**Background**

We build industrial robots and sell them through dealers, who set them up in small and mid-sized factories. Those customers load machine tools and stack heavy parts, and our range has nothing for them between light arms and foundry machines. We need a six-axis industrial robot arm. The control cabinet exists already and is not part of this job.

**Goals**

- Carry 35 kg, with the load's centre up to 100 mm ahead of the tool face and 100 mm off its axis.
- Reach 1870 mm from the base's vertical axis to the wrist centre.
- Serve stations all round the base: the first joint covers a full turn.
- Turn at 180°/s or more in the three main joints and 350°/s or more in the wrist.
- Return to a taught point within ±0.05 mm.
- Keep its joint positions while the cabinet is unplugged.

**Constraints**

- 300 arms a year, at a works cost of about €15,000 each without the cabinet.
- At most 300 kg, bolted to a floor.
- The last 700 mm, with the wrist straight, passes a machine doorway 250 mm wide and 250 mm high.
- Protection IP54, against dust and splashed coolant.
- Three-phase 380 V, 5.2 kW average.
- The cabinet's cables end in rectangular industrial connectors, size 24 B for power and 16 B for signals.
- Dealers' grippers fit the 40 mm hole circle of ISO 9409-1: M6 screws, a 6 mm dowel and a 25 mm pilot.
- If a drive runs away, mechanical stops must halt the loaded arm in each of the three main joints.
- Our works turns, mills, cuts gears, welds, works sheet metal, paints and assembles. Foundries, forges, die casters, moulders, extruders, heat treaters, electronics firms and drive makers supply us.

---

**1. What 35 kg asks of each joint**

The load weighs 343 N. With its centre 100 mm out and 100 mm off the axis, it sits 255 mm from the wrist centre. I count 80% efficiency from motor to joint, and own weights are estimates.

| Axis | Needed at rest, N m | Available, N m |
|---|---|---|
| 1 | none on a floor | 1176, reducer's rating |
| 2 | 343 N × 1.93 m + 710 = 1372 | 15 × 121 × 0.8 = 1450 |
| 3 | 343 N × 1.17 m + 180 = 581 | 600, reducer's rating |
| 4 | 343 N × 0.255 m + 3 = 91 | 1.9 × 75 × 0.8 = 114 |
| 5 | 91 | 113, reducer's rating |
| 6 | 343 N × 0.1 m = 34 | 1.27 × 60 × 0.8 = 61 |

The ratios also have to give the speed. Axis 3 at 234°/s turns its motor at 234 / 6 × 121 = 4720 rpm, of 5000. Axis 4 at 470°/s needs 5875 rpm, of 6000.

**2. Shoulder without a balancer**

The links are 190 mm out to the shoulder, 760 mm of upper arm, then 175 mm up and 903 mm forward to the wrist: 190 + 760 + 920 = 1870 mm.

A spring balancer on axis 2 would allow a smaller motor. It would also add a strut that has to clear the arm when it folds back 98°. On the estimated weights, a 3.1 kW motor on a 121:1 cycloidal reducer holds the arm unaided with 5% in hand, and axis 1 uses the same motor, so the balancer loses.

**3. Iron up to the elbow, aluminium beyond it**

Axis 3 has only about 20 N m to spare, so the elbow, forearm and wrist body are A356 aluminium. The same forearm in iron would weigh 2.7 times as much.

Base, turret and upper arm are ductile iron, which is more than twice as stiff. The arm's waist is a box about 97 × 64 mm with walls of about 11 mm. Its weakest section lies at the upper cable opening, which sees 3750 N m / 63 cm³ = 60 MPa at the drive's peak.

At 300 a year, and at this cost, sand casting wins. Die-casting tools would not pay back, and welded boxes would need many plates to make room for cables and grease.

**4. A full turn, with the cables inside**

A motor on the base's axis would be simplest, but it would push the cables outside, where a full turn wraps them round the column. So motor 1 stands 88 mm off the axis. Its 27-tooth pinion drives a 90-tooth gear on a hollow reducer of 36.75:1. A steel tube of 54 mm bore carries the harness through the grease.

The gears are case-hardened and their flanks are not ground, which saves cost. Up to 0.14 mm of backlash remains at the gear's 67.5 mm radius. Divided by 36.75, it is 0.11 mm at full reach.

The reducer's own bearing carries the arm: an estimated 3400 N m of tilt while axis 2 speeds up in 0.4 s with the load at the tool face, or about 3600 with the load's centre at the brief's limits, against 3920 allowed. That is too close for an estimate: it must be worked out from the real masses, and axis 2 sped up more gently if it comes out higher.

**5. A forearm that rolls on its own bearings**

The hollow strain-wave gear of axis 4 has no output bearing. Two taper roller bearings, 80 × 110 mm, carry the forearm. At rest, with the load's centre at the brief's limits, they see about 450 N m over 45 mm between load centres, or 10 kN each, against a 73 kN dynamic rating. The peak of axis 3 makes it 27 kN, against 125 kN static.

Set straight into the aluminium elbow, the cups would come loose. At 40 °C of warming the 110 mm bore outgrows steel by about 0.04 mm, which is all of the press fit. They sit in a steel nose ring, on a steel hub.

**6. A wrist that passes the doorway**

Nested shafts from motors at the elbow would keep weight back, but they need concentric tubes and bevel gears. Motor 6 weighs 1.6 kg and costs axis 3 only 15 N m, so it lies inside the wrist body. Motor 5 lies across the forearm, 195 mm behind axis 5, and drives it by a 9 mm toothed belt and an 80:1 strain-wave reducer. At that reducer's peak the belt pulls 178 / (80 × 0.8) / 0.0255 m = 110 N. The forearm is 210 mm wide over its covers.

**7. Stopping a runaway**

A fixed stop cannot allow a full turn, because stop and block have width. On axis 1 a sleeve pushes a swinging dog 36° aside against a crush box, 2° past the range. Axes 2 and 3 land on crush cups. All of these fold once and are replaced. At axis 1 the loaded arm carries an estimated 1600 J; the box takes 1100 J and the braking drive 600 J. If the drive pushes instead, it can do so with the motor's peak, 45 × 122.5 × 0.8 = 4410 N m, where braking counts on 2940. The box then faces 1600 + 900 = 2500 J.

Forward, axis 2 ends at -108°, where the stretched arm has the wrist centre at floor level. With a stop past -160° the elbow would meet the floor by about -124°. The cup is met at -109.5°. Even pressed flat by its whole 28 mm, or 12° at 133 mm radius, it leaves axis 3 at 515 - 760 × 0.524 = 117 mm, and the elbow, of 93 mm radius, 24 mm off the floor. A forearm that points down can still meet the floor before any stop. This stays open: the buyer must say whether the stops have to prevent that too.

**8. Harness and sealing**

- Slack loops in base and elbow take the twist of axes 1 and 4. A 25 mm hose crosses axes 2 and 3 on brackets that hold it on the joint axes, so it twists there and keeps its bends.
- Motor 6's leads twist 130° in 370 mm, or 351° a metre. The cable is rated for 360, so these leads have plugs at both ends and are a service part.
- Covers, panel and bottom plate have rubber gaskets; grease rooms have O-rings and lip seals.
- Two lithium cells on a board behind the connector panel keep the encoders counting. Diodes are to let one cell be changed at a time; the model has only the bare board so far.

**9. Making**

- Castings: mostly 1.5° draft, 3 mm stock on machined faces. Both seats of axis 5 are bored in one set-up in the forearm, and likewise in the wrist body.
- Hub, tool flange, trunnion, clamp plate and stop sleeve: turned 42CrMo4. Nose ring and cable tubes: turned C45.
- Gears: 16MnCr5, hobbed 0.09 mm thin to leave room for quench distortion, then hardened; bores ground by an outside shop, which has yet to be found.
- Spacer, motor adapter, bearing housing and pulleys: turned 6061-T6.
- Brackets, plates and panel: laser-cut S235, bent where needed.
- Crush boxes and cups: sawn tube and bar. Stop dog: laser-cut 42CrMo4 plate with a reamed bore.
- Cable guide: turned acetal. Gaskets: die-cut NBR. Backup board: from an electronics firm.
- Bought: six servo motors with brakes and absolute encoders, six reducers, bearings, seals, belt, connectors and screws.

**10. Assembly and service**

1. Fit the stop dog and crush boxes to the base. With the turret upside down, fit cable guide, seal, reducer 1 and stop sleeve.
2. Lower the turret on the base, bolt it from below and push in the cable tube.
3. Fit motor 1, the crush cups, drive 2 and the upper arm.
4. Build the nose ring with bearings, hub and gear set. Fit it to the elbow with motor 4 and drive 3, and bolt the elbow to the arm.
5. Bolt the spacer to the forearm, and both to the hub with a long driver through eight ports in the root of the fork, then plug them.
6. Fit reducer 5, wrist body, clamp plate, trunnion and bearing; then drive 6, tool flange, motor 5 and belt.
7. Thread the finished harness through the cable tubes, lay it into the open brackets, close the covers, fill with grease and set the zeros.

**11. Check against the brief**

- Payload: not shown yet. On the estimated own weights axis 3 has the least in hand, 581 of 600 N m, and axis 2 holds 1372 of 1450. The parts must be weighed, and the links lightened or the drives enlarged if they weigh more. Full-load cycles, and the tilt on the bearings of reducers 5 and 6, are to be tested.
- Reach: met, 1870 mm.
- Full turn: met, ±180°.
- Speed: met; 202°/s is the slowest main joint and 405°/s the slowest wrist joint.
- Repeatability ±0.05 mm: to be tested. The 0.11 mm of lost motion in axis 1 is by itself wider than the 0.10 mm band when a point is approached from both sides. Ground gears are the remedy, at a cost, unless the buyer agrees to approach from one side only.
- Positions kept while unplugged: not shown yet; the bare board must still get its cells, diodes and outlets. Two AA cells of about 2.4 Ah each can feed 0.6 mA for some 8000 h, and cell life is to be tested.
- Mass: met, 261 kg.
- Floor: the eight 18 mm holes lie in pairs 44 mm apart, too close for M16 anchors in concrete. The base needs a steel floor plate with its anchors farther apart, whose pull in a runaway stop is still to be worked out.
- Doorway: met, 210 mm wide and about 140 mm high.
- IP54: to be tested.
- Supply: the motors are wound for 380 V; the 5.2 kW average is to be tested.
- Connectors and tool face: met, with seven M6 threads round the dowel.
- Runaway stops: missed. The stops of axes 1 and 3 count on the drive braking and not pushing: a pushing drive brings 2500 J to a box that takes 1100 J. On axis 3 the moving forearm, the motor's peak of 1840 N m over 6.5° and the falling weight bring 445 + 210 + 65 = 720 J to a cup that takes 300 J. The cups of axis 2 are not sized for a pushing drive either. The box and the cups of all three axes must be sized to halt the arm against the motor's peak torque and the arm's weight, and the parts behind them worked out for the higher force. The box must fold harder, not farther, or the sleeve slips past the dog. The model that follows still has the weaker box and cups, and they hold up its release. All the stops are then to be tested; the energies are hand sums. After a crash on axis 2 the arm's lug must be inspected as well.
- Works cost: not costed; parts and hours must be added up against the €15,000 before release. Sand castings, unground gears and one type of motor for axes 1 and 2 serve it.

design.py (build123d, millimetres) builds the pieces and their assembly, and ends with product, the parts list, where each made piece names the folder of its shop programs. Its other words: bodies: what moves as one, the first standing still; joins: how the copies of a body hold; joints: a tree, each at 0 in the pose drawn; stops: copies that meet at the end of a range; couples: gears, screws, belts and cables; followers: pushed along until they touch; cables: drawn only; order: each copy with the way it comes from, and how far; show: about six seconds of the product at work; stands: false if it is held, hung or bolted down; mounted: what a wall, door or bench holds; pushed: stays until it is moved on; carries: the load of its use; yearly: how many are made in a year; spec: the ratings, loads, sizes and flows of such a product; drives: what moves each axis; tools: tool points with their payload. Part 1 of 5:

FILE: design.py
"""1870BK: six-axis industrial arm, 35 kg payload, 1870 mm reach. It reaches toward -x; motors 2 and 3 face -y."""

import math
from bisect import bisect
from dataclasses import dataclass, replace
from functools import cache
from itertools import accumulate

from build123d import *


# ---------------------------------------------------------------- axes
SHOULDER_OUT, SHOULDER_UP = 190, 515
ARM_LENGTH = 760
ELBOW_UP = 175
FOREARM_LENGTH = 903
WRIST_LENGTH = 135
AXIS2 = Vector(-SHOULDER_OUT, 0, SHOULDER_UP)
AXIS3 = AXIS2 + (0, 0, ARM_LENGTH)
AXIS5 = AXIS3 + (-FOREARM_LENGTH, 0, ELBOW_UP)

# ---------------------------------------------------------------- shop sizes
STOCK = 3  # on the machined faces of castings
DRAFT = 1.5
LEAD = 0.5  # lead-in chamfer of seats and spigots
PLAY = 0.04  # a spigot is this much under its seat
GUIDE = 0.3  # and this much more where it only guides, as a pilot or dowels locate the piece
PRESS = 0.02  # a seat is this much under the bearing that is pressed in
SLIDE, FLOAT = 0.02, 0.5  # the other ring of a bearing slides on its seat, and has this much room along it
SLOT_ROOM = 1  # along the slot of a dowel that only clocks its piece
PITCH = {3: 0.5, 4: 0.7, 5: 0.8, 6: 1, 8: 1.25, 10: 1.5, 12: 1.75}
CLEAR = {3: 3.4, 4: 4.5, 5: 5.5, 6: 6.6, 8: 9, 10: 11, 12: 13.5}
HEAD = {3: 5.5, 4: 7, 5: 8.5, 6: 10, 8: 13, 10: 16, 12: 18}  # ISO 4762
POINT = math.tan(math.radians(20))  # of a 140 degree drill
WAYS = {"+X": ((1, 0, 0), (0, 1, 0)), "-X": ((-1, 0, 0), (0, -1, 0)), "+Y": ((0, 1, 0), (-1, 0, 0)),
        "-Y": ((0, -1, 0), (1, 0, 0)), "+Z": ((0, 0, 1), (1, 0, 0)), "-Z": ((0, 0, -1), (1, 0, 0))}


def facing(way, x=0, y=0, z=0):
    """The plane through a point that looks that way; an upright one has its own y pointing up."""
    return Plane((x, y, z), x_dir=WAYS[way][1], z_dir=WAYS[way][0])


def polar(radius, angle):
    return radius * math.cos(math.radians(angle)), radius * math.sin(math.radians(angle))


def circle_of(count, d, first=0):
    return [polar(d / 2, first + 360 * k / count) for k in range(count)]


def corners_of(x, y):
    return [(x, y), (-x, y), (-x, -y), (x, -y)]


# ---------------------------------------------------------------- sketches and features
def outline(corners, at=Plane.XY):
    """A polygon; a corner with a third number is rounded to that radius."""
    with BuildSketch(at) as sketch:
        with BuildLine():
            Polyline([c[:2] for c in corners], close=True)
        make_face()
        for x, y, radius in (c for c in corners if len(c) == 3):
            fillet(sketch.vertices().sort_by_distance((x, y, 0))[0], radius)
    return sketch.sketch


def patch(size, at=Plane.XY, spots=((0, 0),)):
    """Circles (size is a diameter) or rectangles (size is width, height and corner radius)."""
    with BuildSketch(at) as sketch:
        with Locations(*spots):
            if not isinstance(size, tuple):
                Circle(size / 2)
            elif size[2]:
                RectangleRounded(*size)
            else:
                Rectangle(*size[:2])
    return sketch.sketch


def turned(corners, at=Plane.XY, mode=Mode.ADD):
    """Revolves an outline of (radius, height) corners about the plane's normal."""
    revolve(outline(corners, Plane(at.origin, x_dir=at.x_dir, z_dir=-at.y_dir)), Axis(at.origin, at.z_dir), mode=mode)


def boss(size, at, height, taper=0, spots=((0, 0),), mode=Mode.ADD):
    extrude(patch(size, at, spots), height, dir=at.z_dir, taper=taper, mode=mode)


def hollow(size, at, height, spots=((0, 0),)):
    boss(size, at, height, spots=spots, mode=Mode.SUBTRACT)


def pad(size, at, depth, spots=((0, 0),), taper=DRAFT):
    """A cast pad whose top has that size and lies in the plane; it widens toward its root."""
    grow = 2 * depth * math.tan(math.radians(taper))
    root = (size[0] + grow, size[1] + grow, size[2] and size[2] + grow / 2) if isinstance(size, tuple) else size + grow
    boss(root, at.offset(-depth), depth, taper, spots)


def blend(body, radius, where=lambda e: True):
    """Rounds the nooks that the last feature made."""
    fillet(body.edges(Select.NEW).filter_by(where), radius)


def parted(sketch, at, up, down):
    """Extrudes a sketch both ways from the parting, with draft."""
    extrude(sketch, up, dir=at.z_dir, taper=DRAFT)
    extrude(Face(sketch.face().wrapped.Reversed()), down, dir=-at.z_dir, taper=DRAFT)


@dataclass(frozen=True)
class Land:
    """A machined face in the plane: all that stands up to `over` above it, within the size, comes off."""
    at: Plane
    size: float | tuple
    over: float = STOCK + 1
    spots: tuple = ((0, 0),)

    def tools(self):
        return [Solid.extrude(face, self.at.z_dir * self.over) for face in patch(self.size, self.at, self.spots).faces()]


@dataclass(frozen=True)
class Seat:
    """A bored seat whose mouth lies in the plane."""
    at: Plane
    d: float
    depth: float
    lead: float = LEAD

    def tools(self):
        r = self.d / 2
        mouth = [(r, -self.lead), (r + self.lead, 0)] if self.lead else [(r, 0)]
        return [round_tool([(0, -self.depth), (r, -self.depth), *mouth, (0, 0)]).moved(self.at.location)]


@dataclass(frozen=True)
class Holes:
    """Drilled holes whose mouths lie in the plane. tap: length of thread; sink: counterbore (diameter, depth); over: metal above the mouth."""
    at: Plane
    spots: list
    d: float
    depth: float
    tap: float = 0
    pitch: float = 0
    sink: tuple = ()
    ream: bool = False
    through: bool = False
    over: float = 0
    point: float = POINT

    @property
    def drill(self):
        return round(self.d - self.pitch + 0.001, 1) if self.tap else self.d

    def places(self, down=None):
        """Where the screws' heads bear."""
        down = (self.sink[1] if self.sink else 0) if down is None else down
        return [self.at.location * Pos(x, y, -down) for x, y in self.spots]

    def tools(self):
        r, core = self.d / 2, self.drill / 2
        side = [(0, -self.depth - (0 if self.through else core * self.point)), (core, -self.depth)]
        if self.tap:
            side = [(0, -self.depth), (r, -self.depth)] if self.through else side + [(core, -self.tap), (r, -self.tap)]
        top = [(r, -self.sink[1]), (self.sink[0] / 2, -self.sink[1]), (self.sink[0] / 2, self.over)] if self.sink else [(r, self.over)]
        tool = round_tool([*side, *top, (0, self.over)])
        return [tool.moved(place) for place in self.places(0)]


@dataclass(frozen=True)
class Slot:
    """A slot for a dowel of diameter d, with its mouth in the plane. It lies along x, toward the pilot or dowel that centres the piece, and fits only across."""
    at: Plane
    spot: tuple
    d: float
    depth: float

    @property
    def width(self):
        return self.d + PLAY

    def tools(self):
        with BuildSketch(self.at) as mouth:
            with Locations(self.spot):
                SlotCenterToCenter(SLOT_ROOM, self.width)
        return [Solid.extrude(mouth.sketch.face(), self.at.z_dir * -self.depth)]


def round_tool(corners):
    return Solid.revolve(Face(Wire.make_polygon([(r, 0, z) for r, z in corners])), 360, Axis.Z)


def tapped(at, spots, m, length, pitch=0, through=False, **more):
    pitch = pitch or PITCH[m]
    return Holes(at, spots, m, length if through else length + 3 * pitch, length, pitch, through=through, **more)


def bolted(at, spots, m, depth, sunk=0, **more):
    """Clearance holes for screws of that size, counterbored if sunk."""
    return Holes(at, spots, CLEAR[m], depth, sink=(HEAD[m] + 1 + HEAD[m] % 1, sunk) if sunk else (), through=True, **more)


def machine(*features):
    for feature in features:
        add(feature.tools(), mode=Mode.SUBTRACT)


def threads_of(*holes):
    """The tapped holes of a bought unit, as the product lists them."""
    return [{"male": False, "d": h.d, "pitch": h.pitch, "from": list(a.position), "to": list(b.position)}
            for h in holes for a, b in zip(h.places(0), h.places(h.tap))]


@dataclass(frozen=True)
class Motor:
    """A flange servo motor: the flange's face is z = 0, the shaft points to +z."""
    frame: float
    flange: float
    pilot: tuple  # diameter, length
    circle: float
    screw: int
    shaft: tuple  # diameter, length
    key: tuple  # width, height above the shaft
    ends: tuple  # of stator, brake and encoder, behind the flange's face

    @property
    def spots(self):
        return circle_of(4, self.circle, 45)


MOTOR130 = Motor(130, 12, (110, 5), 145, 8, (22, 55), (6, 2.5), (122, 156, 203))
MOTOR100 = Motor(100, 10, (95, 3), 115, 8, (19, 45), (6, 2.5), (149, 177, 185))
MOTOR600 = Motor(60, 7, (50, 3), 70, 5, (14, 30), (5, 2), (96, 121, 143))
MOTOR400 = replace(MOTOR600, ends=(74, 99, 121))


@dataclass(frozen=True)
class Reducer:
    """A reducer: z = 0 is the face by which its case is bolted, the output lies toward +z."""
    flange: tuple  # diameter, thickness
    back: tuple  # spigot behind the flange: diameter, length
    front: tuple  # case in front of the flange: diameter, z of its end
    output: tuple  # diameter, z of its face
    case_screws: tuple  # count, circle, size
    output_screws: tuple
    ratio: float

    @property
    def case_spots(self):
        count, d, _ = self.case_screws
        return circle_of(count, d, 180 / count)

    @property
    def output_spots(self):
        count, d, _ = self.output_screws
        return circle_of(count, d, 180 / count)


REDUCER1 = Reducer((250, 24), (210, 18), (210, 49), (180, 54), (14, 233, 10), (10, 150, 12), 36.75)
REDUCER2 = Reducer((222, 20), (186, 45), (186, 38), (160, 48), (18, 204, 10), (12, 120, 12), 121)
REDUCER3 = Reducer((183, 16), (150, 30), (150, 34), (126, 41), (16, 168, 8), (10, 96, 10), 121)
REDUCER4 = Reducer((141, 6), (120, 36), (116, 8), (108, 4), (16, 131, 5), (12, 60, 6), 50)  # a gear set with no output bearing of its own
REDUCER5 = Reducer((108, 8), (86, 17), (88, 18.5), (78, 20.5), (12, 97, 4), (12, 50, 5), 80)  # its flange is tapped
REDUCER6 = Reducer((108, 9), (86, 3), (88, 31), (78, 36), (12, 97, 4), (12, 62, 5), 60)

# Grease goes in on the motor's side of a cycloidal reducer, through its discs and three ways in its carrier, into a recess in the output face, and out by a plug there.
CARRIER_RECESS, CARRIER_WAY = {REDUCER1: 120, REDUCER2: 68, REDUCER3: 68}, (12, 3)  # diameter of the recess; diameter of a way, depth of the recess

MODULE = 1.5
TEETH1, TEETH4 = (27, 90), (28, 42)  # pinion, wheel
TEETH5, BELT_PITCH, BELT_LENGTH, BELT_WIDTH = (32, 32), 5, 550, 9
PITCH_LINE, BELT_BACK, BELT_GROOVE = 0.57, 1.7, (3.2, 2.1)  # HTD 5M
BRACKET = (38, 26, 32, 3)  # harness bracket: width, foot, height of its eye, sheet
BRACKET_SCREWS, BRACKET_GAP = [(18, 10), (18, -10)], 22  # the eye is open: the finished harness is laid in from the side
# A loop bracket holds the hose on a joint's axis: height, distance from its upright to its eye, width and length of its foot
LOOP_BRACKET, LOOP_SCREWS = (112, 30, 58, 28), [(18, 24), (18, -24)]
HOSE_D, HOSE_BEND = 25, 76  # the sleeve round the leads of motors 3 to 6, and its least radius
GROMMET, MOUTH_GROMMET = (HOSE_D, 29, 34, BRACKET[3]), (HOSE_D, 40, 44, 6)  # bore, hole, outside, wall
PLUG, PLUG_RING = (10, 1, 8), (10.2, 13.9, 1)  # grease plug DIN 908 M10x1: diameter, pitch, length; its ring DIN 7603
PORT = (16, 1.5, 8)  # screw plug DIN 906 M16x1.5
MARK_HOLES = [(-7.5, 0), (7.5, 0)]  # of a zero mark, for the setting gauge


def bracket_holes(at, spots=BRACKET_SCREWS):
    return tapped(at, spots, 5, 10)


def plug_holes(at, depth, spots=((0, 0),), spot_face=(16, 1.5), sunk=0):
    return Holes(at, spots, PLUG[0], depth, PLUG[2] + 2 + sunk, PLUG[1], sink=spot_face and (spot_face[0], spot_face[1] + sunk), point=0.6)


# ---------------------------------------------------------------- base (origin: axis 1 at the floor)
FOOT_SPAN, FOOT_FROM, FOOT_TOP = 200, 116, 19
PLATE_HALF, PLATE_TOP = 173, 22
DRUM_R, DRUM_TOP = (163, 155), 190
NECK_R, NECK_TOP = 143, 227
BOX_BACK, BOX_HALF, BOX_TOP = 226, 105, 188
TURRET_BOTTOM = 229
DECK_TOP = TURRET_BOTTOM - REDUCER1.output[1]
DECK_UNDER = DECK_TOP - 22
ANCHORS = corners_of(179, 152) + corners_of(140, 172)
PANEL, PANEL_UP = (196, 156, 8), 104
PANEL_WINDOW, BOX_PASSAGE = (160, 118, 12), (150, 106, 12)
PANEL_SCREWS = corners_of(90, 70) + [(20, 70), (20, -70)]
SUMP_D, SUMP_CIRCLE = 284, 268  # the bottom plate
TUBE1 = (62, 54)  # cable tube: outside, bore
# The turret's stop sleeve pushes a swinging dog aside until the dog lies against a crush box, 2 degrees past either end of axis 1's range.
# The box stands the 26 kN of the drive's peak. In a runaway it folds at about 90 kN, by 12 mm over 10 more degrees, and is then replaced:
# its 1100 J and the 600 J of the braking drive stop the loaded arm from full speed (1600 J).
STOP_R, STOP_BLOCK = 170, (205, 34, 126)  # radius of the sleeve's path; x, width and length of the block
DOG_PIVOT, DOG_SEAT, DOG_SWING = 212, 206, 36
# The dog's point lies well inside the sleeve's path: coming back, the sleeve meets it 59 degrees off the line to the pivot, and cannot lock it.
DOG_HEAD, DOG_WIDTH, DOG_LENGTH, DOG_POINT, DOG_PLATE = 30, 14, 66, (12, 2), 20  # the point: length, radius
DOG_PIN, DOG_SHOULDER = (16, 12, 18), 30.25  # shoulder, thread and its length; length of the shoulder
DOG_END_PLAY = 1.25  # the dog is cut from plate as rolled, which may be 0.8 over its thickness
DOG_PIN_SUNK = DOG_SHOULDER - DOG_PLATE - DOG_END_PLAY
CRUSH_BOX, CRUSH_BOX_OUT = (20, 3, 4), 32  # a cube of square tube: side, wall, corner; how far along the dog it stands
SWING_X, SWING_Y = polar(1, DOG_SWING)


def cheek_at(x):
    """Half the width of the notch in the stop block, whose cheeks back the crush boxes."""
    return (DOG_WIDTH / 2 + CRUSH_BOX[0] + (DOG_PIVOT - x) * SWING_Y) / SWING_X


def crush_box_seat(side):
    """The plane on which a box stands; its x is the way that the dog pushes."""
    along, across = Vector(-SWING_X, side * SWING_Y), Vector(SWING_Y, side * SWING_X)
    return Plane(Vector(DOG_PIVOT, 0, DOG_SEAT) + along * CRUSH_BOX_OUT + across * (DOG_WIDTH + CRUSH_BOX[0]) / 2, x_dir=across, z_dir=(0, 0, 1))


BASE_SOLE = Land(facing("-Z"), (2 * FOOT_SPAN + 20, 2 * FOOT_SPAN + 20, 40))
BASE_RELIEFS = [Land(facing("-Z", z=4), (2 * FOOT_SPAN + 20, 2 * (FOOT_FROM - 28), 0)), Land(facing("-Z", z=4), (2 * (FOOT_FROM - 28), 2 * FOOT_SPAN + 20, 0))]  # it stands on its four feet
BASE_SUMP = Seat(facing("-Z"), SUMP_D + 2, 9, 0)
BASE_SUMP_SCREWS = tapped(facing("-Z", z=9), circle_of(6, SUMP_CIRCLE, 30), 5, 11)
BASE_DECK_UNDER = Land(facing("-Z", z=DECK_UNDER), 184)
BASE_DECK_SCREWS = bolted(BASE_DECK_UNDER.at, REDUCER1.output_spots, 12, DECK_TOP - DECK_UNDER)
BASE_TUBE_SEAL = Seat(BASE_DECK_UNDER.at, TUBE1[0] + 5.4, 1.6, 0)  # for a 2 mm cord
BASE_TUBE_SCREWS = tapped(BASE_DECK_UNDER.at, circle_of(4, 78, 45), 5, 12)
BASE_BRACKETS = [Plane((118, y, DECK_UNDER - STOCK), x_dir=(-1, 0, 0), z_dir=(0, 0, -1)) for y in (20, -20)]
BASE_EARTH = tapped(BASE_DECK_UNDER.at, [(56, 0)], 5, 10)
# An 8 mm key reaches the case screws of reducer 1 through these holes, which are then plugged; the neck drains to the outside
BASE_ACCESS = Holes(facing("-Z", z=DECK_UNDER - STOCK), circle_of(4, REDUCER1.case_screws[1], 45), PORT[0], 34, PORT[2] + 4, PORT[1])
BASE_DRAIN = Holes(facing("+Y", 0, DRUM_R[1] + 1, DECK_TOP + 9.5), [(0, 0)], 6, 30, through=True)
# The spent grease of reducer 1 leaves downward through the deck, and along it to a plug in the drum's far side
OUTLET_ANGLE, OUTLET_R, OUTLET_UP = 72, 54, (DECK_TOP + DECK_UNDER) / 2
BASE_OUTLET = plug_holes(Plane((*polar(DRUM_R[1] + 2, OUTLET_ANGLE), OUTLET_UP), z_dir=(*polar(1, OUTLET_ANGLE), 0)), DRUM_R[1] + 2 - OUTLET_R, spot_face=(), sunk=2)
BASE_OUTLET_WELL = Holes(facing("+Z", z=DECK_TOP), [polar(OUTLET_R, OUTLET_ANGLE)], BASE_OUTLET.drill, DECK_TOP - OUTLET_UP + 1)
BASE_NOTCH = [(x, side * cheek_at(x)) for side in (1, -1) for x in (STOP_BLOCK[0] - STOP_BLOCK[1] / 2 - 2, BOX_BACK)[::side]]
BASE_PIN_SEAT = Seat(facing("+Z", DOG_PIVOT, 0, DOG_SEAT), DOG_PIN[0], DOG_PIN_SUNK)
BASE_PIVOT = tapped(BASE_PIN_SEAT.at.offset(-DOG_PIN_SUNK), [(0, 0)], DOG_PIN[1], DOG_PIN[2] + 3)
BASE_BOX_SCREWS = [tapped(crush_box_seat(side), [(0, 0)], 4, 9) for side in (1, -1)]
BASE_FEET = Land(facing("+Z", z=FOOT_TOP), (140, 140, 31.5), spots=corners_of(FOOT_FROM + 70, FOOT_FROM + 70))
BASE_ANCHORS = Holes(BASE_FEET.at, ANCHORS, 18, FOOT_TOP, through=True)
BASE_DOWELS = Holes(BASE_FEET.at, [(-151, 150), (151, -150)], 10, FOOT_TOP, ream=True, through=True)
BASE_NECK = Land(facing("+Z", z=NECK_TOP), 2 * NECK_R + 10)
BASE_SEAT = Seat(facing("+Z", z=DECK_TOP + 3), REDUCER1.output[0], 3)
BASE_DECK = Land(BASE_SEAT.at, REDUCER1.front[0] + 6)
BASE_BORE = Seat(facing("+Z", z=DECK_TOP), TUBE1[0], DECK_TOP - DECK_UNDER)
BASE_BACK = Land(facing("+X", BOX_BACK, 0, PANEL_UP), (2 * BOX_HALF + 30, 240, 10), 8)
BASE_PANEL_SCREWS = tapped(BASE_BACK.at, PANEL_SCREWS, 5, 11)
BASE_MARK = tapped(facing("-X", -161, 0, DRUM_TOP - 8), MARK_HOLES, 4, 6)

# ---------------------------------------------------------------- turret (origin as the base's)
SKIRT_R, SKIRT_TOP = 165, 296
SHOULDER_R, SHOULDER_FRONT, SHOULDER_BACK = 121, -80, 15
WEB_FRONT = -6
MOTOR1_AT = polar(MODULE * sum(TEETH1) / 2, -63)
MOTOR1_PAD, MOTOR2_PAD = 318, -104
PAD130 = (134, 134, 12)
LUG_OUT, LUG_APART, LUG_UP = 187, 136, 255
GEAR_ROOM_TOP = 283
BEARING1 = (80, 100, 10)  # 6816
SEAL1 = (TUBE1[0], 75, 7)
# A plastic guide lines the cable tube and turns with the turret. Its flange lies on the lip seal, and two rubber membranes close its mouth
CABLE_GUIDE_D, GUIDE_FLANGE, GUIDE_PIN = (TUBE1[1] - 0.6, 50), 3, (5, -31)  # outside and bore; thickness of the flange; place of the dowel that turns it
MEMBRANE_SHEET, ARCH_FLOOR = 6, 309
TRUNK_AT, EARTH_AT = (0, 9.5), (0, -9)  # where the hose, the earth wire and the leads of motors 1 and 2 pass the membranes
LEADS_AT = {(n, k): (side * x, y) for n, side in ((1, 1), (2, -1)) for k, (x, y) in enumerate(((13, -6.5), (18.5, 5)))}
POWER_D, SIGNAL_D, EARTH_D = {1: 10, 2: 10, 3: 8, 4: 6.5, 5: 6.5, 6: 6.5}, 5.5, 4
STOP_SPIGOT, STOP_BOSS = (24, 50), 32  # the stop sleeve stands this deep in the turret
SHELF_UP, HOSE_RISE = 303, 300  # the hose leaves the membranes in one bend, which starts at this height
# The stop block carries a steel crush cup at each end, which meets the upper arm's lug just past that end of axis 2's range.
# A cup stands the drive's peak. In a runaway it folds, and is then replaced.
# With the forward cup pressed flat, the elbow is still 24 mm above the floor.
STOP2_MIDDLE, STOP2_HALF = -85, 58  # the block's angle from +x, and half the angle between the cups' rims
STOP2_R, STOP2_Y, STOP2_BLOCK = 133, 50, (122, 150, -1)  # where the cups lie; the block's inner and outer radius, and y of its root, at the parting, as its forward end stands out past the chin
SHOULDER_CUP = (24, 28, 3.5, 2.5)  # diameter, height, wall, floor


def stop_plane(centre, angle):
    """It looks along +y, and its x points to the middle of a stop."""
    x, z = polar(1, angle)
    return Plane(centre, x_dir=(x, 0, z), z_dir=(0, 1, 0))


def crush_cup_seat(stop, r, y, half, cup, side):
    """The plane of a flank of a stop, round its cup; it leans by the draft."""
    (c, s), lean = polar(1, half), math.tan(math.radians(DRAFT))
    out = stop.y_dir * (side * c) - stop.x_dir * s
    return Plane(stop.from_local_coords((r * c, side * r * s, y)) - out * cup[1], z_dir=out + stop.z_dir * lean)


TURRET_SOLE = Land(facing("-Z", z=TURRET_BOTTOM), 2 * SKIRT_R + 52, STOCK + 3)
TURRET_SEAT1 = Seat(TURRET_SOLE.at, REDUCER1.back[0], REDUCER1.back[1] + 1)
TURRET_SCREWS1 = tapped(TURRET_SOLE.at, REDUCER1.case_spots, 10, 19)
TURRET_STOP_SEAT = Seat(facing("-Z", -STOP_R, 0, TURRET_BOTTOM), *STOP_SPIGOT)
TURRET_STOP = tapped(TURRET_STOP_SEAT.at.offset(-STOP_SPIGOT[1]), [(0, 0)], 10, 15)
TURRET_BEARING = Seat(facing("-Z", z=GEAR_ROOM_TOP), BEARING1[1] + SLIDE, BEARING1[2] + FLOAT)
TURRET_RELIEF = Seat(TURRET_BEARING.at.offset(-TURRET_BEARING.depth), BEARING1[1] - 7, FLOAT, 0)
TURRET_CEILING = Land(TURRET_BEARING.at, 116)
TURRET_SEAL = Seat(TURRET_RELIEF.at.offset(-FLOAT), SEAL1[1], SEAL1[2] + GUIDE_FLANGE)
TURRET_DOWEL = Holes(TURRET_SEAL.at.offset(-TURRET_SEAL.depth), [(GUIDE_PIN[0], -GUIDE_PIN[1])], 4, 6, ream=True)
TURRET_PAD1 = Land(facing("+Z", *MOTOR1_AT, MOTOR1_PAD), (164, 164, 31.5), 7, ((0, -16),))
TURRET_PILOT1 = Seat(TURRET_PAD1.at, MOTOR130.pilot[0], 6)
TURRET_SHAFT1 = Seat(TURRET_PAD1.at.offset(-6), 50, MOTOR1_PAD - 6 - GEAR_ROOM_TOP + 4, 0)
TURRET_MOTOR1 = tapped(TURRET_PAD1.at, MOTOR130.spots, 8, 21)
TURRET_FACE2 = Land(facing("+Y", AXIS2.X, SHOULDER_BACK, AXIS2.Z), 2 * SHOULDER_R - 6)
TURRET_SEAT2 = Seat(TURRET_FACE2.at, REDUCER2.back[0], REDUCER2.back[1] + 1)
TURRET_SCREWS2 = tapped(TURRET_FACE2.at, REDUCER2.case_spots, 10, 19)
TURRET_CUP_SCREWS = [tapped(crush_cup_seat(stop_plane(AXIS2, STOP2_MIDDLE), STOP2_R, STOP2_Y, STOP2_HALF, SHOULDER_CUP, side), [(0, 0)], 5, 9.5) for side in (1, -1)]
TURRET_PAD2 = Land(facing("-Y", AXIS2.X, MOTOR2_PAD, AXIS2.Z), (160, 160, 32))
TURRET_PILOT2 = Seat(TURRET_PAD2.at, MOTOR130.pilot[0], 6)
TURRET_MOTOR2 = tapped(TURRET_PAD2.at, MOTOR130.spots, 8, 16)
TURRET_PLUGS2 = plug_holes(facing("-Y", AXIS2.X, -78, AXIS2.Z), 33, [(0, 87), (0, -87)], sunk=3)
TURRET_PLUG1 = plug_holes(facing("-Y", MOTOR1_AT[0] - 6, -136, 276), 38, sunk=3)
TURRET_VENTS = plug_holes(facing("+Z", z=307), 40, [(-56, 60), (56, 60)], ())
TURRET_TIES = Holes(facing("-Y", y=WEB_FRONT), [(-30, 430), (70, 350), (-90, 385)], 9, 30, through=True)  # for cable ties
TURRET_BRACKET, TURRET_BRACKET_EYE = Plane((0, TRUNK_AT[1] + HOSE_BEND + 1, SHELF_UP), x_dir=(0, -1, 0), z_dir=(0, 0, 1)), HOSE_RISE + HOSE_BEND - SHELF_UP
TURRET_SHELF = Land(facing("+Z", 0, 75, SHELF_UP), (84, 62, 10), 6)
TURRET_EARTH = tapped(facing("+Z", z=SHELF_UP), [(31, 76), (-31, 76)], 5, 10)
TURRET_LUGS = tapped(facing("-Y", 0, -LUG_OUT, LUG_UP), [(-LUG_APART / 2, 0), (LUG_APART / 2, 0)], 10, 18)
TURRET_EYE = tapped(facing("+Z", -48, 0, 587), [(0, 0)], 12, 20)
TURRET_MARK = tapped(facing("-X", -STOP_R - STOP_BOSS / 2 - 2, 0, TURRET_BOTTOM + 7), MARK_HOLES, 4, 4)
TURRET_TICK = Holes(TURRET_SOLE.at, [(TURRET_MARK.at.origin.X - 0.7, 0)], 3, 14.5, through=True)

# ---------------------------------------------------------------- upper arm (origin: axis 2)
ARM_HUBS, ARM_WAIST_R = (96, 76), 1880
ARM_FRONT, ARM_BACK = (119, 430, 1550), (184, 350, 2450)  # the bowed faces: y and z of the crest, radius
ARM_PARTING, ARM_WALL = 124, 11
ARM_FACE2, ARM_FACE3 = 60, 80
ARM_WINDOWS, ARM_WINDOW_D = (253, 509), 58
ARM_CUPS, ARM_FLOORS = (152, 122), (85, 101)  # round the screws' heads
ARM_LUGS = ((118, 146, 17.5, 34), (96, 124, 22, 63))  # inner and outer radius, half angle, y of the face

ARM_LANDS = [Land(facing("-Y", 0, ARM_FACE2), 2 * ARM_HUBS[0] + 10), Land(facing("-Y", 0, ARM_FACE3, ARM_LENGTH), 2 * ARM_HUBS[1] + 10)]
ARM_SEATS = [Seat(land.at, unit.output[0], 3) for land, unit in zip(ARM_LANDS, (REDUCER2, REDUCER3))]
ARM_CUP_FLOORS = [Land(facing("+Y", 0, y, z), d - 4) for y, z, d in zip(ARM_FLOORS, (0, ARM_LENGTH), ARM_CUPS)]
ARM_SCREWS = [bolted(land.at, unit.output_spots, unit.output_screws[2], y - face - 3)
              for land, unit, y, face in zip(ARM_CUP_FLOORS, (REDUCER2, REDUCER3), ARM_FLOORS, (ARM_FACE2, ARM_FACE3))]
ARM_BRACKETS = [Plane((0, y, z - way * LOOP_BRACKET[1]), x_dir=(0, 0, way), z_dir=(0, 1, 0)) for y, z, way in zip(ARM_FLOORS, (0, ARM_LENGTH), (1, -1))]
ARM_BRACKET_SCREWS = [bracket_holes(at, LOOP_SCREWS) for at in ARM_BRACKETS]
ARM_EARTH = tapped(ARM_CUP_FLOORS[0].at, [(41, 8), (0, 24)], 5, 10)
# The spent grease of reducers 2 and 3 leaves through the floors of the cups
ARM_OUTLETS = [tapped(land.at, [(-24, 13 * way)], PLUG[0], screws.depth, PLUG[1], True) for land, screws, way in zip(ARM_CUP_FLOORS, ARM_SCREWS, (1, -1))]
ARM_TIES = Holes(facing("+Y", y=ARM_BACK[0]), [(x, z) for x in (-18, 18) for z in ARM_WINDOWS], 9, 22, through=True)  # for cable ties
# The crush cups of axis 3 land round these recesses in the flanks of the upper lug.
STOP3_R, STOP3_Y, (FLANK_X, FLANK_Z) = 110, 81, polar(1, ARM_LUGS[1][2])
ARM_RECESSES = [Holes(Plane((way * STOP3_R * FLANK_Z, STOP3_Y, ARM_LENGTH - STOP3_R * FLANK_X), z_dir=(way * FLANK_X, 0, FLANK_Z)), [(0, 0)], 20, 3, over=2, point=0.6) for way in (-1, 1)]
ARM_TICKS = [Land(facing("-Y", 0, y + 1, z), (2, 44, 0), 1) for (_, _, _, y), z in zip(ARM_LUGS, (132, ARM_LENGTH - 111))]
ARM_MARKS = [tapped(facing("-Y", 0, ARM_LUGS[0][3], 130), MARK_HOLES, 4, 8),
             tapped(facing("-Y", 0, ARM_LUGS[1][3], ARM_LENGTH - 106), MARK_HOLES, 4, 8)]

# ---------------------------------------------------------------- elbow (origin: axis 3)
ELBOW_R, ELBOW_FRONT, ELBOW_BACK, ELBOW_FACE3 = 93, -70, 57, 42
NOSE_X, BARREL_R = -168, 78
MOTOR3_PAD = -58
BULKHEAD = (-88, -76)
MOTOR4_UP = ELBOW_UP - MODULE * sum(TEETH4) / 2
TUBE4 = (28, 24)
SEAL4 = (TUBE4[0], 38, 7)
SEAM_SLOPE = 30
SEAM = Plane((103, 0, 66), x_dir=(0, 1, 0), z_dir=(polar(1, SEAM_SLOPE)[0], 0, polar(1, SEAM_SLOPE)[1]))  # the rear cover's face
SEAM_CENTRE = (ELBOW_UP - SEAM.origin.Z) / math.cos(math.radians(SEAM_SLOPE))
SEAM_SCREWS = [(-62, 38), (49, 38), (-70, 116), (70, 116), (-42, 192), (42, 192), (-6, 9)]
RIBS = ((-11, -114), (3, -120), (16, -122), (29, -119))  # height above axis 4, front end
RIB_FIELD = (-126, -21, 47, 1.2)  # the raised field under them: front end, lower and upper edge, height
GASKET, GASKET_SHEET = 1, 1.2  # squeezed and free
# The stop lug carries a crush cup on each flank, which meets the upper arm's lug 1.5 degrees past that end of axis 3's range.
# A cup stands the 14 kN of the drive's peak. In a runaway it folds at about 30 kN, by 10 mm over 5 more degrees, and is then replaced:
# its 300 J and the 170 J of the braking drive stop the loaded forearm from full speed (445 J).
STOP3_MIDDLE, STOP3_HALF = 150, 16  # the lug's angle from +x, and half the angle between the cups' rims
STOP3_PLINTH, STOP3_OUT = (61, 12), 127  # height of the plinth and width of its ledges; the lug's reach
CRUSH_CUP = (26, 16, 2, 2.5)  # diameter, height, wall, floor
STOP3 = stop_plane((0, 0, 0), STOP3_MIDDLE)

ELBOW_CUP_SCREWS = [tapped(crush_cup_seat(STOP3, STOP3_R, STOP3_Y, STOP3_HALF, CRUSH_CUP, side), [(0, 0)], 5, 9.5) for side in (1, -1)]
ELBOW_NOSE = Land(facing("-X", NOSE_X, 0, ELBOW_UP), 2 * BARREL_R + 10, 6)
ELBOW_RECESS4 = Seat(ELBOW_NOSE.at, REDUCER4.flange[0] + 1, 20)
ELBOW_SEAT4 = Seat(ELBOW_NOSE.at.offset(-20), REDUCER4.back[0], REDUCER4.back[1] + 1)
ELBOW_SCREWS4 = tapped(ELBOW_SEAT4.at, REDUCER4.case_spots, 5, 13)
ELBOW_SEAL = Seat(facing("-X", BULKHEAD[0], 0, ELBOW_UP), SEAL4[1], SEAL4[2])
ELBOW_SEAL_FACE = Land(ELBOW_SEAL.at, 50)
ELBOW_TUBE_BORE = Seat(ELBOW_SEAL.at.offset(-SEAL4[2]), TUBE4[0] + 3, BULKHEAD[1] - BULKHEAD[0] - SEAL4[2] + STOCK + 1, 0)
ELBOW_PAD4 = Land(facing("+X", BULKHEAD[1], 0, MOTOR4_UP), (63, 63, 9))
ELBOW_PILOT4 = Seat(ELBOW_PAD4.at, MOTOR600.pilot[0], BULKHEAD[1] - BULKHEAD[0] + STOCK + 1, 0)
ELBOW_MOTOR4 = tapped(ELBOW_PAD4.at, MOTOR600.spots, 5, 10.2)
ELBOW_SEAM = Land(SEAM, (190, 250, 32), 6, ((0, 108),))
ELBOW_COVER_SCREWS = tapped(SEAM, SEAM_SCREWS, 5, 11)
ELBOW_LAND3 = Land(facing("+Y", 0, ELBOW_FACE3), 2 * ELBOW_R + 3)
ELBOW_SEAT3 = Seat(ELBOW_LAND3.at, REDUCER3.back[0], REDUCER3.back[1] + 1)
ELBOW_SCREWS3 = tapped(ELBOW_LAND3.at, REDUCER3.case_spots, 8, 19)
ELBOW_PAD3 = Land(facing("-Y", 0, MOTOR3_PAD), (112, 108, 10))
ELBOW_PILOT3 = Seat(ELBOW_PAD3.at, MOTOR100.pilot[0], 5)
ELBOW_MOTOR3 = tapped(ELBOW_PAD3.at, MOTOR100.spots, 8, 18)
ELBOW_PLUGS3 = plug_holes(facing("-Y", 0, -48), 30, [(0, -64), (-66, 0)])
ELBOW_PLUG4 = plug_holes(facing("-Y", -136, -83, ELBOW_UP), 25, sunk=3)
ELBOW_MARK = tapped(facing("-Y", -159, -82, ELBOW_UP), [(0, 7.5), (0, -7.5)], 4, 6)
ELBOW_BARS = tapped(facing("+Z", -108, 0, ELBOW_UP + 82), corners_of(35.5, 32), 5, 8, over=1)
ELBOW_VENTS = tapped(facing("+X", BULKHEAD[1] - 2, 0, ELBOW_UP), [(-38, 14), (38, 14)], PLUG[0], 10, PLUG[1], True)
ELBOW_EARTH = tapped(ELBOW_VENTS.at, [(-54, 2), (54, 2)], 5, 10)
ELBOW_BRACKET = Plane((-125, 14, 66), x_dir=(0, 1, 0), z_dir=(-1, 0, 0))
ELBOW_BRACKET_LAND = Land(ELBOW_BRACKET, (70, 44, 0), spots=((15, 0),))
ELBOW_MOUTH = Seat(facing("-Y", 17, -55, 112), MOUTH_GROMMET[1], MOUTH_GROMMET[3] + 1, 0)
LEAD_WAY, LEAD_WAY_AT = (20, 22, 7), (66, -50)  # the way of motor 3's leads out into its pocket

# ---------------------------------------------------------------- forearm, covers and wrist (origin: wrist centre)
RING_D = 146
REDUCER4_X = FOREARM_LENGTH + ELBOW_SEAT4.at.origin.X
# Two taper roller bearings 32916, back to back in the nose ring, carry the forearm; the gear set of axis 4 only turns it.
# Their load centres are 45 apart: 420 N m at rest and 1200 N m at the peak of axis 3 put 9 and 27 kN on each, against 73 kN dynamic and 125 kN static.
BEARING4, SHIM4, SEAL_NOSE = (80, 110, 20, 16), (80, 100, 1), (100, 115, 9)  # bore, outside, width of cone and of cup
CUP_BACKS = (25, 30)  # these and the next are measured forward from the seat of reducer 4
NOSE_RING_END, RING_GAP, HUB_WEB, HUB_END = 60, 1.5, 60, 72
SPACER_BACK, FOREARM_BACK = REDUCER4_X - NOSE_RING_END - RING_GAP, REDUCER4_X - 87
FOREARM_HALF, CHEEK_IN, CHEEK_OUT = 60, 62, 77  # widths
FORK_ROOT, COVER_END = 130, 496
COVER_BAND, COVER_CROWN, COVER_WALL, CROWN_FALL = 98, 105, 4, 300
COVER_SCREWS = [(44 + 110 * k, z) for k in range(5) for z in (51, -51)] + [(-53, 0)]
NECK_ROWS = ((COVER_END + 1, COVER_BAND, 61, 9), (530, 96.5, 63, 6.5), (565, 91, 66.5, 4.2), (600, 82, 70, 2.9), (635, 75.5, 72.3, 2.2), (FOREARM_BACK + STOCK, 73, 73, 2))  # x, half width, half height, fullness
RING_SPIGOT = 106
RING_SCREWS, HUB_BOLTS, HUB_PIN = circle_of(8, 128, 22.5), circle_of(8, 84, 22.5), [(42, 0)]
PULLEY_R = [teeth * BELT_PITCH / math.tau for teeth in TEETH5]
BELT_REST = BELT_LENGTH - math.pi * sum(PULLEY_R)
MOTOR5_X = (BELT_REST + math.sqrt(BELT_REST ** 2 - 8 * (PULLEY_R[1] - PULLEY_R[0]) ** 2)) / 4
MOTOR5_FACE, MOTOR5_PLATE, MOTOR5_SLOTS = -63, (108, 86, 6), corners_of(43, 35)  # the slots lie outside the belt's spans
CHEEK_LAND, CHEEK_FLOOR, BRIDGE = 64.5, 70, (61, 69)  # reducer 5 is bolted inside the near cheek, the bearing housing outside the far one
HOUSING_D, HOUSING_FLANGE, HOUSING_SCREWS = 78, (96, 5), circle_of(12, 87, 15)
BRIDGES_X = (400, 456)  # across the far window
# Motor 6's leads leave the trunnion on axis 5, bend once and run along the forearm in a sleeve: diameter of a lead and of the sleeve, radius, y of the run
FLEX_D, SLEEVE_D, FLEX_BEND, FLEX_Y = 5, 12, 37.5, 90
LEAD_CLIP = (10, 1, 1.5, 14, 5)  # length, play round the sleeve, wall, distance from its screw to its eye, height of its ear


def cheek(side, y, x=0):
    """A plane on the near (-1) or far (1) side of the forearm, looking out, with its own x toward the elbow."""
    return Plane((x, side * y, 0), x_dir=(1, 0, 0), z_dir=(0, side, 0))


FOREARM_END = Land(facing("+X", FOREARM_BACK), RING_D + 24, 7)
FOREARM_PILOT = Seat(FOREARM_END.at, RING_SPIGOT, 4)
# The screws that hold the forearm on its hub, and a long straight driver, go in through these ports in the root of the fork
FOREARM_PORTS = tapped(facing("-X", FORK_ROOT), HUB_BOLTS, PORT[0], 9, PORT[1], True)
FOREARM_DOWELS = Holes(FOREARM_END.at, circle_of(2, 126), 8, 12, ream=True)
FOREARM_SCREWS = tapped(FOREARM_END.at, RING_SCREWS, 8, 19)
FOREARM_SIDES = [Land(cheek(side, CHEEK_OUT, (COVER_END - 79) / 2), (COVER_END + 81, 2 * FOREARM_HALF + 30, 10), 24) for side in (-1, 1)]
FOREARM_COVER_SCREWS = [tapped(cheek(side, CHEEK_OUT), COVER_SCREWS, 4, 8.5) for side in (-1, 1)]
FOREARM_SEAT5 = Seat(cheek(-1, CHEEK_OUT), REDUCER5.back[0], CHEEK_OUT - CHEEK_IN + 1)
FOREARM_LAND5 = Land(cheek(1, -CHEEK_LAND), REDUCER5.flange[0] + 2)
FOREARM_SCREWS5 = bolted(FOREARM_SEAT5.at, REDUCER5.case_spots, 4, CHEEK_OUT - CHEEK_LAND, 4.5)
FOREARM_RECESS = Seat(cheek(1, CHEEK_OUT), HOUSING_FLANGE[0] + 1, CHEEK_OUT - CHEEK_FLOOR)
FOREARM_SEAT = Seat(cheek(1, CHEEK_FLOOR), HOUSING_D, CHEEK_FLOOR - CHEEK_IN + 2)
FOREARM_HOUSING_SCREWS = tapped(FOREARM_SEAT.at, HOUSING_SCREWS, 4, CHEEK_FLOOR - CHEEK_IN + 1, through=True)
FOREARM_LEDGE = Land(cheek(-1, -MOTOR5_FACE, MOTOR5_X), (114, 90, 6), CHEEK_OUT + MOTOR5_FACE)
FOREARM_PLATE_SCREWS = tapped(FOREARM_LEDGE.at, MOTOR5_SLOTS, 5, 13, through=True)
FOREARM_TIES = Holes(cheek(1, BRIDGE[1]), [(x, z) for x in BRIDGES_X for z in (-30, 30)], 9, BRIDGE[1] - BRIDGE[0], through=True)  # for cable ties
FOREARM_BRACKET = Plane((BRIDGES_X[1] + BRACKET_SCREWS[0][0], BRIDGE[0], 0), x_dir=(-1, 0, 0), z_dir=(0, -1, 0))  # inside, on the rear bridge
FOREARM_PLUG_BRACKET = cheek(-1, -BRIDGE[0], BRIDGES_X[0] - BRACKET_SCREWS[0][0])  # inside, on the front bridge
FOREARM_CLIP = tapped(cheek(1, CHEEK_OUT, 110), [(0, LEAD_CLIP[3])], 4, 9)
FOREARM_BRACKET_SCREWS = tapped(FOREARM_TIES.at, [(x, y) for x in BRIDGES_X for _, y in BRACKET_SCREWS], 5, FOREARM_TIES.depth, through=True)
FOREARM_EARTH = tapped(cheek(1, CHEEK_OUT), [(FORK_ROOT + 2, 34)], 5, 10)
FOREARM_MARK = tapped(facing("-Y", FOREARM_BACK - 8, -81), [(0, 7.5), (0, -7.5)], 4, 6)
FOREARM_TICK = Land(Plane(FOREARM_MARK.at.offset(-1).origin, x_dir=(0, 0, 1), z_dir=(0, -1, 0)), (2, 22, 0), 1)
FOREARM_PADS = tapped(facing("+Z", 362, 0, 70), corners_of(171, 20), 5, 10)

WRIST_R, WRIST_FRONT, WRIST_BACK = 54, -74, 71
WRIST_NEAR, WRIST_FAR = CHEEK_LAND - REDUCER5.output[1], 52
WRIST_ROOM, LEAD_CHANNEL = (66, 66, 12), (23, 22, 4)  # for motor 6, and beside it for its socket
ADAPTER, WRIST_WALL = (REDUCER6.back[0] - 0.4, 13), 6
TRUNNION_SCREWS, TRUNNION_SPIGOT, PILOT5 = circle_of(6, 69, 30), 60, 20
WRIST_NOSE = Land(facing("-X", WRIST_FRONT), 2 * WRIST_R + 16, 6)
WRIST_SEAT6 = Seat(WRIST_NOSE.at, REDUCER6.back[0], ADAPTER[1] + REDUCER6.back[1] + 0.5)
WRIST_SCREWS6 = tapped(WRIST_NOSE.at, REDUCER6.case_spots, 4, 11)
WRIST_SIDES = [Land(cheek(-1, WRIST_NEAR), REDUCER5.front[0] + 4, 14), Land(cheek(1, WRIST_FAR), 82)]
WRIST_BORE = Seat(WRIST_SIDES[1].at, TRUNNION_SPIGOT, WRIST_FAR - 20)
WRIST_POCKET = Seat(cheek(1, -20), TRUNNION_SPIGOT, WRIST_NEAR - WRIST_WALL - 20, 0)
WRIST_PILOT = Holes(WRIST_POCKET.at.offset(-WRIST_POCKET.depth), [(0, 0)], PILOT5, WRIST_WALL, ream=True, through=True)
WRIST_SCREWS5 = bolted(WRIST_SIDES[0].at, REDUCER5.output_spots, 5, WRIST_WALL)
# One dowel clocks the wrist on reducer 5. It is an h8 pin that slips in through the slot, and the clamp plate shuts it in
WRIST_SLOT, WRIST_DOWEL_LENGTH = Slot(WRIST_SIDES[0].at, (16, 0), 6, WRIST_WALL), 12
WRIST_DOWEL_DEPTH = WRIST_DOWEL_LENGTH - WRIST_WALL + FLOAT  # of its hole in the reducer
WRIST_TRUNNION_SCREWS = tapped(WRIST_BORE.at, TRUNNION_SCREWS, 4, 10)
WRIST_CAP_LANDS = [Land(facing(way, -43, 0, side * (WRIST_R - 4)), 28, 5) for way, side in (("+Z", 1), ("-Z", -1))]

WRIST_CAPS = [Holes(land.at, [(0, 0)], 20, 19, 9, 1.5) for land in WRIST_CAP_LANDS]


# ---------------------------------------------------------------- castings
@cache
def base_skin():
    """Foot plate, drum, neck, connector box and stop block; parted at the sole."""
    quarter = [(PLATE_HALF, FOOT_FROM - 28, 14), (FOOT_SPAN, FOOT_FROM, 10), (FOOT_SPAN, FOOT_SPAN, 30), (FOOT_FROM, FOOT_SPAN, 10), (FOOT_FROM - 28, PLATE_HALF, 14)]
    plate = [(c * x - s * y, s * x + c * y, r) for c, s in ((1, 0), (0, 1), (-1, 0), (0, -1)) for x, y, r in quarter]
    sole = Plane.XY.offset(-STOCK)
    with BuildPart() as skin:
        extrude(outline(plate, sole), PLATE_TOP + STOCK, taper=DRAFT)
        fillet(skin.edges().group_by(Axis.Z)[-1], 3)
        turned([(0, 5), (DRUM_R[0] + 6, 5), (DRUM_R[0] + 6, PLATE_TOP - 1), (DRUM_R[0], PLATE_TOP + 1, 5), (DRUM_R[1], DRUM_TOP, 5), (NECK_R + 0.5, DRUM_TOP, 3),
                (NECK_R - 0.5, NECK_TOP + STOCK), (0, NECK_TOP + STOCK)])
        with BuildPart():
            boss((140, 2 * BOX_HALF + 6, 6), facing("+Z", BOX_BACK + 5 - 70, 0, PLATE_TOP - 2), BOX_TOP - PLATE_TOP + 2, 1)
            fillet(edges().group_by(Axis.Z)[-1], 4)
        blend(skin, 4, lambda e: e.length > 100 and abs(e.center().Y) > 90)
        boss((50, 2 * FOOT_FROM + 4, 3), facing("+Z", FOOT_SPAN - 26, 0, -STOCK), PLATE_TOP + STOCK - 0.5, DRAFT)
        with BuildPart():
            pad((*STOP_BLOCK[1:], 4), facing("+Z", STOP_BLOCK[0], 0, NECK_TOP - 1), 42)
            fillet(edges().group_by(Axis.Z)[-1], 3)
        pad(DOG_PIN[0] + 10, BASE_PIN_SEAT.at.offset(STOCK), 24)
        pad((13, 14.5, 1.5), BASE_MARK.at, 14, BASE_MARK.spots)
        turned([(0, NECK_TOP + 4), (0, DECK_TOP + 3 + STOCK), (NECK_R - 15, DECK_TOP + 3 + STOCK, 3), (NECK_R - 13, NECK_TOP + 4)], mode=Mode.SUBTRACT)
    return skin.part


@cache
def base_room():
    """The core: the room under the deck and in the connector box."""
    with BuildPart() as room:
        turned([(0, -10), (128, -10), (128, 26, 4), (152, 34, 6), (146, DECK_UNDER - STOCK, 8), (0, DECK_UNDER - STOCK)])
        boss(TUBE1[0] - 2 * STOCK, Plane.XY.offset(100), 90)
        boss(BOX_PASSAGE, facing("+X", 100, 0, PANEL_UP - 6), 100)
        boss(PANEL_WINDOW, facing("+X", 190, 0, PANEL_UP), 50)
        with BuildPart():
            boss((2 * BOX_HALF - 18, 146, 12), facing("+X", 162, 0, PANEL_UP + 1), BOX_BACK - 17 - 162)
            fillet(edges().filter_by(Plane.YZ), 5)
            hollow((STOP_BLOCK[2] + 4, 30, 6), facing("+X", 160, 0, PANEL_UP + PANEL_WINDOW[1] / 2 + 15), 60)  # the roof is thick under the stop block
    return room.part


def make_base():
    with BuildPart() as base:
        add(base_skin())
        add(base_room(), mode=Mode.SUBTRACT)
        machine(BASE_SOLE, *BASE_RELIEFS, BASE_SUMP, BASE_SUMP_SCREWS, BASE_DECK_UNDER, BASE_DECK_SCREWS, BASE_TUBE_SEAL, BASE_TUBE_SCREWS)
        machine(*map(bracket_holes, BASE_BRACKETS), BASE_EARTH, BASE_ACCESS, BASE_DRAIN, BASE_OUTLET, BASE_OUTLET_WELL)
        machine(BASE_FEET, BASE_ANCHORS, BASE_DOWELS, BASE_NECK, BASE_DECK, BASE_SEAT, BASE_BORE)
        extrude(outline(BASE_NOTCH, Plane.XY.offset(DOG_SEAT)), NECK_TOP - DOG_SEAT, dir=(0, 0, 1), mode=Mode.SUBTRACT)
        machine(BASE_PIN_SEAT, BASE_PIVOT, *BASE_BOX_SCREWS, BASE_BACK, BASE_PANEL_SCREWS, BASE_MARK)
    return base.part


def turret_side(y, inset, chin):
    """The turret seen along axis 2, at y: the drum, the chin that carries it and swells by that much, and the web that runs back to the skirt."""
    r, (cx, cz) = SHOULDER_R - inset, (AXIS2.X, AXIS2.Z)
    low, high = (Vector(cx, cz) + polar(r, angle) for angle in (192, 66))
    knee = Vector(cx, cz) + polar(r + 12 + 1.1 * chin, 238)
    toe, heel = (-108 + 1.5 * inset - 2.6 * chin, 268), (146 - inset, 268)
    with BuildSketch(facing("-Y", y=y)) as side:
        with BuildLine():
            drum = ThreePointArc(low, (cx, cz + r), high)
            Spline(low, knee, toe, tangents=(-(drum % 0), polar(1, -31 - 0.8 * chin)))
            TangentArc(high, heel, tangent=drum % 1)
            Line(toe, heel)
        make_face()
    return side.sketch


@cache
def turret_skin():
    """Skirt, scooped web, shoulder drum, motor pads, lugs and stop boss; parted at y = 0."""
    sole, axis2 = TURRET_BOTTOM - STOCK, facing("-Y", AXIS2.X, 0, AXIS2.Z)
    with BuildPart() as skin:
        loft([turret_side(SHOULDER_BACK + STOCK, 0.5, 12), turret_side(0, 0, 12), turret_side(-98, 2.5, 0)], ruled=True)
        # The rim runs out to the skirt below, and back to the web behind motor 1.
        extrude(outline([(SHOULDER_FRONT, 700), (SHOULDER_FRONT, 400, 400), (-97, SKIRT_TOP), (-97, 260), (-120, 260), (-120, 700)], facing("+X", -330)), 500, dir=(1, 0, 0), mode=Mode.SUBTRACT)
        extrude(outline([(-250, -81), (-150, -81, 150), (-24, WEB_FRONT + 0.5), (170, WEB_FRONT + 0.5), (170, -120), (-250, -120)], facing("+Z", z=440)), 260, dir=(0, 0, 1), mode=Mode.SUBTRACT)
        hollow((220, 110, 0), facing("+Z", 70, WEB_FRONT + 0.5 - 55, 260), 181)
        with BuildPart():
            pad(30, TURRET_EYE.at, 36)
            fillet(edges().group_by(Axis.Z)[-1], 3)
        with BuildPart(mode=Mode.SUBTRACT):
            loft([turret_side(WEB_FRONT, 11, 0), turret_side(-99, 8, 0)], ruled=True)
            fillet(edges().group_by(Axis.Y)[-1].filter_by(GeomType.LINE, reverse=True), 14)
        turned([(0, -5), (116, -5), (114, 58, 14), (95, 74, 30), (0, 74)], axis2)
        for outer, middle, half, height in ((123.5, 45, 8, 41), (121, 227, 10, 53)):  # the sharp nooks between drum and rim are filled
            loft([sector(106, outer, middle, half, axis2.offset(5)), sector(107, outer - 1.5, middle, half - 1, axis2.offset(5 + height))], ruled=True)
        with BuildPart():
            turned([(0, sole - 2), (SKIRT_R, sole - 2), (SKIRT_R, 320), (0, 320)])
            extrude(outline([(0, sole - 2), (-170, sole + 1), (-170, 254), (-97, SKIRT_TOP), (0, SKIRT_TOP + 12), (94, SKIRT_TOP + 10, 20), (170, 254), (170, sole + 1)], facing("+X", -170)),
                    340, dir=(1, 0, 0), mode=Mode.INTERSECT)
            extrude(outline([(-170, 261), (-70, 264, 14), (-48, 320), (-170, 320)], facing("+X", 6)), 170, dir=(1, 0, 0), mode=Mode.SUBTRACT)
            fillet(faces().filter_by(GeomType.CYLINDER).sort_by(SortBy.AREA)[-1].edges().filter_by(lambda e: e.geom_type != GeomType.LINE and e.center().Z > 250), 3)
        with BuildPart():
            pad(PAD130, axis2.offset(-MOTOR2_PAD + STOCK), 45)
        blend(skin, 4)
        with BuildPart():
            front = MOTOR1_AT[1] - PAD130[1] / 2
            pad((PAD130[0] - 1, 20, 0), facing("-Y", MOTOR1_AT[0], front, MOTOR1_PAD + STOCK - 10), -front, taper=1)
            fillet(edges().filter_by(lambda e: e.length < 21).group_by(Axis.Y)[0], 12)
            extrude(outline([(-57, 75), (-53, -54, 50), (53, -54, 50), (57, 75)], facing("+Z", *MOTOR1_AT, 250)), 52, dir=(0, 0, 1))
        with BuildPart():  # the deck over the cable guide
            boss((92, 24, 0), facing("-Y", 0, 0, ARCH_FLOOR - 12), 48, DRAFT)
            with BuildPart(mode=Mode.INTERSECT):
                turned([(0, ARCH_FLOOR - 20), (45, ARCH_FLOOR - 20), (45, ARCH_FLOOR - 7), (38, ARCH_FLOOR + 1), (0, ARCH_FLOOR + 1)])
        pad(24, TURRET_PLUG1.at, 23)
        pad(24, TURRET_PLUGS2.at, 14, TURRET_PLUGS2.spots, 10)
        pad((32, 24, 3), TURRET_LUGS.at, 70, TURRET_LUGS.spots)
        blend(skin, 3, lambda e: e.center().X < 0)
        # Boss of the stop and zero mark of axis 1, zero mark of axis 2
        root, half = 1 - SKIRT_R, STOP_BOSS / 2
        side = [(root + 9, half + 18), (root + 1, half, 8), (-STOP_R - half, half, half - 0.1)]
        for corners, height in ((side, 76), ([(root + 9, half), side[-1]], 88)):
            extrude(outline([*corners, *((x, -y, *r) for x, y, *r in corners[::-1])], facing("+Z", z=sole)), height, dir=(0, 0, 1))
        pad((STOP_BOSS + 2, 17, 2), facing("-X", TURRET_MARK.at.origin.X, 0, sole + 8.5), 29, taper=0)
        pad((10, 14, 1), facing("+Z", AXIS2.X, -9, AXIS2.Z + SHOULDER_R + 2), 8, [(-6, 0), (6, 0)])
        with BuildPart():  # the stop block of axis 2
            inner, outer, y = STOP2_BLOCK
            top = STOP2_Y + SHOULDER_CUP[0] / 2
            lean = (top - y) * math.tan(math.radians(DRAFT))
            loft([sector(inner + lean, outer - lean, STOP2_MIDDLE, STOP2_HALF - 1, axis2.offset(-top)), sector(inner, outer, STOP2_MIDDLE, STOP2_HALF, axis2.offset(-y))], ruled=True)
            for holes in TURRET_CUP_SCREWS:
                split(bisect_by=holes.at, keep=Keep.BOTTOM)
    return skin.part


def sector(inner, outer, middle, half, at):
    with BuildSketch(at) as sketch:
        with BuildLine():
            ends = [ThreePointArc(*(polar(r, middle + a) for a in (-half, 0, half))) for r in (inner, outer)]
            Line(ends[0] @ 0, ends[1] @ 0)
            Line(ends[0] @ 1, ends[1] @ 1)
        make_face()
    return sketch.sketch


@cache
def turret_rooms():
    """The cores: gear room of axis 1 with the cable arch, and grease room of axis 2."""
    with BuildPart() as gears:
        seat = REDUCER1.back[0] / 2 - STOCK
        turned([(0, 215), (seat, 215), (seat, 256, 6), (76, GEAR_ROOM_TOP + 1, 6), (56, GEAR_ROOM_TOP + 1), (54, GEAR_ROOM_TOP - STOCK), (TUBE1[0] / 2 + 3, GEAR_ROOM_TOP - STOCK),
                (TUBE1[0] / 2 + 3, ARCH_FLOOR - 8), (0, ARCH_FLOOR - 8)])
        turned([(0, 250), (16, 250), (30, 264), (30, GEAR_ROOM_TOP + 4, 5), (0, GEAR_ROOM_TOP + 4)], facing("+Z", *MOTOR1_AT))
        boss((102, 78, 8), facing("+Y", -11, WEB_FRONT - 7, ARCH_FLOOR + 39), 69)
        with BuildPart():
            boss(TUBE1[0] + 6, Plane.XY.offset(ARCH_FLOOR - 10), 14)
            split(bisect_by=facing("+Y", y=WEB_FRONT - 7))
    with BuildPart() as grease:
        seat = REDUCER2.back[0] / 2 - STOCK
        turned([(0, -25), (seat, -25), (seat, 54, 3), (60, 56, 20), (48, 66, 10), (46, 115), (0, 115)], facing("-Y", AXIS2.X, 0, AXIS2.Z))
    return gears.part, grease.part


def make_turret():
    with BuildPart() as turret:
        add(turret_skin())
        add(turret_rooms(), mode=Mode.SUBTRACT)
        machine(TURRET_SOLE, TURRET_SEAT1, TURRET_SCREWS1, TURRET_STOP_SEAT, TURRET_STOP, TURRET_CEILING, TURRET_BEARING, TURRET_RELIEF, TURRET_SEAL, TURRET_DOWEL)
        machine(TURRET_PAD1, TURRET_PILOT1, TURRET_SHAFT1, TURRET_MOTOR1, TURRET_EYE, TURRET_SHELF, TURRET_VENTS, TURRET_EARTH, bracket_holes(TURRET_BRACKET))
        machine(TURRET_FACE2, TURRET_SEAT2, TURRET_SCREWS2, TURRET_TIES, *TURRET_CUP_SCREWS)
        machine(TURRET_PAD2, TURRET_PILOT2, TURRET_MOTOR2, TURRET_PLUGS2, TURRET_PLUG1, TURRET_LUGS, TURRET_MARK, TURRET_TICK)
    return turret.part
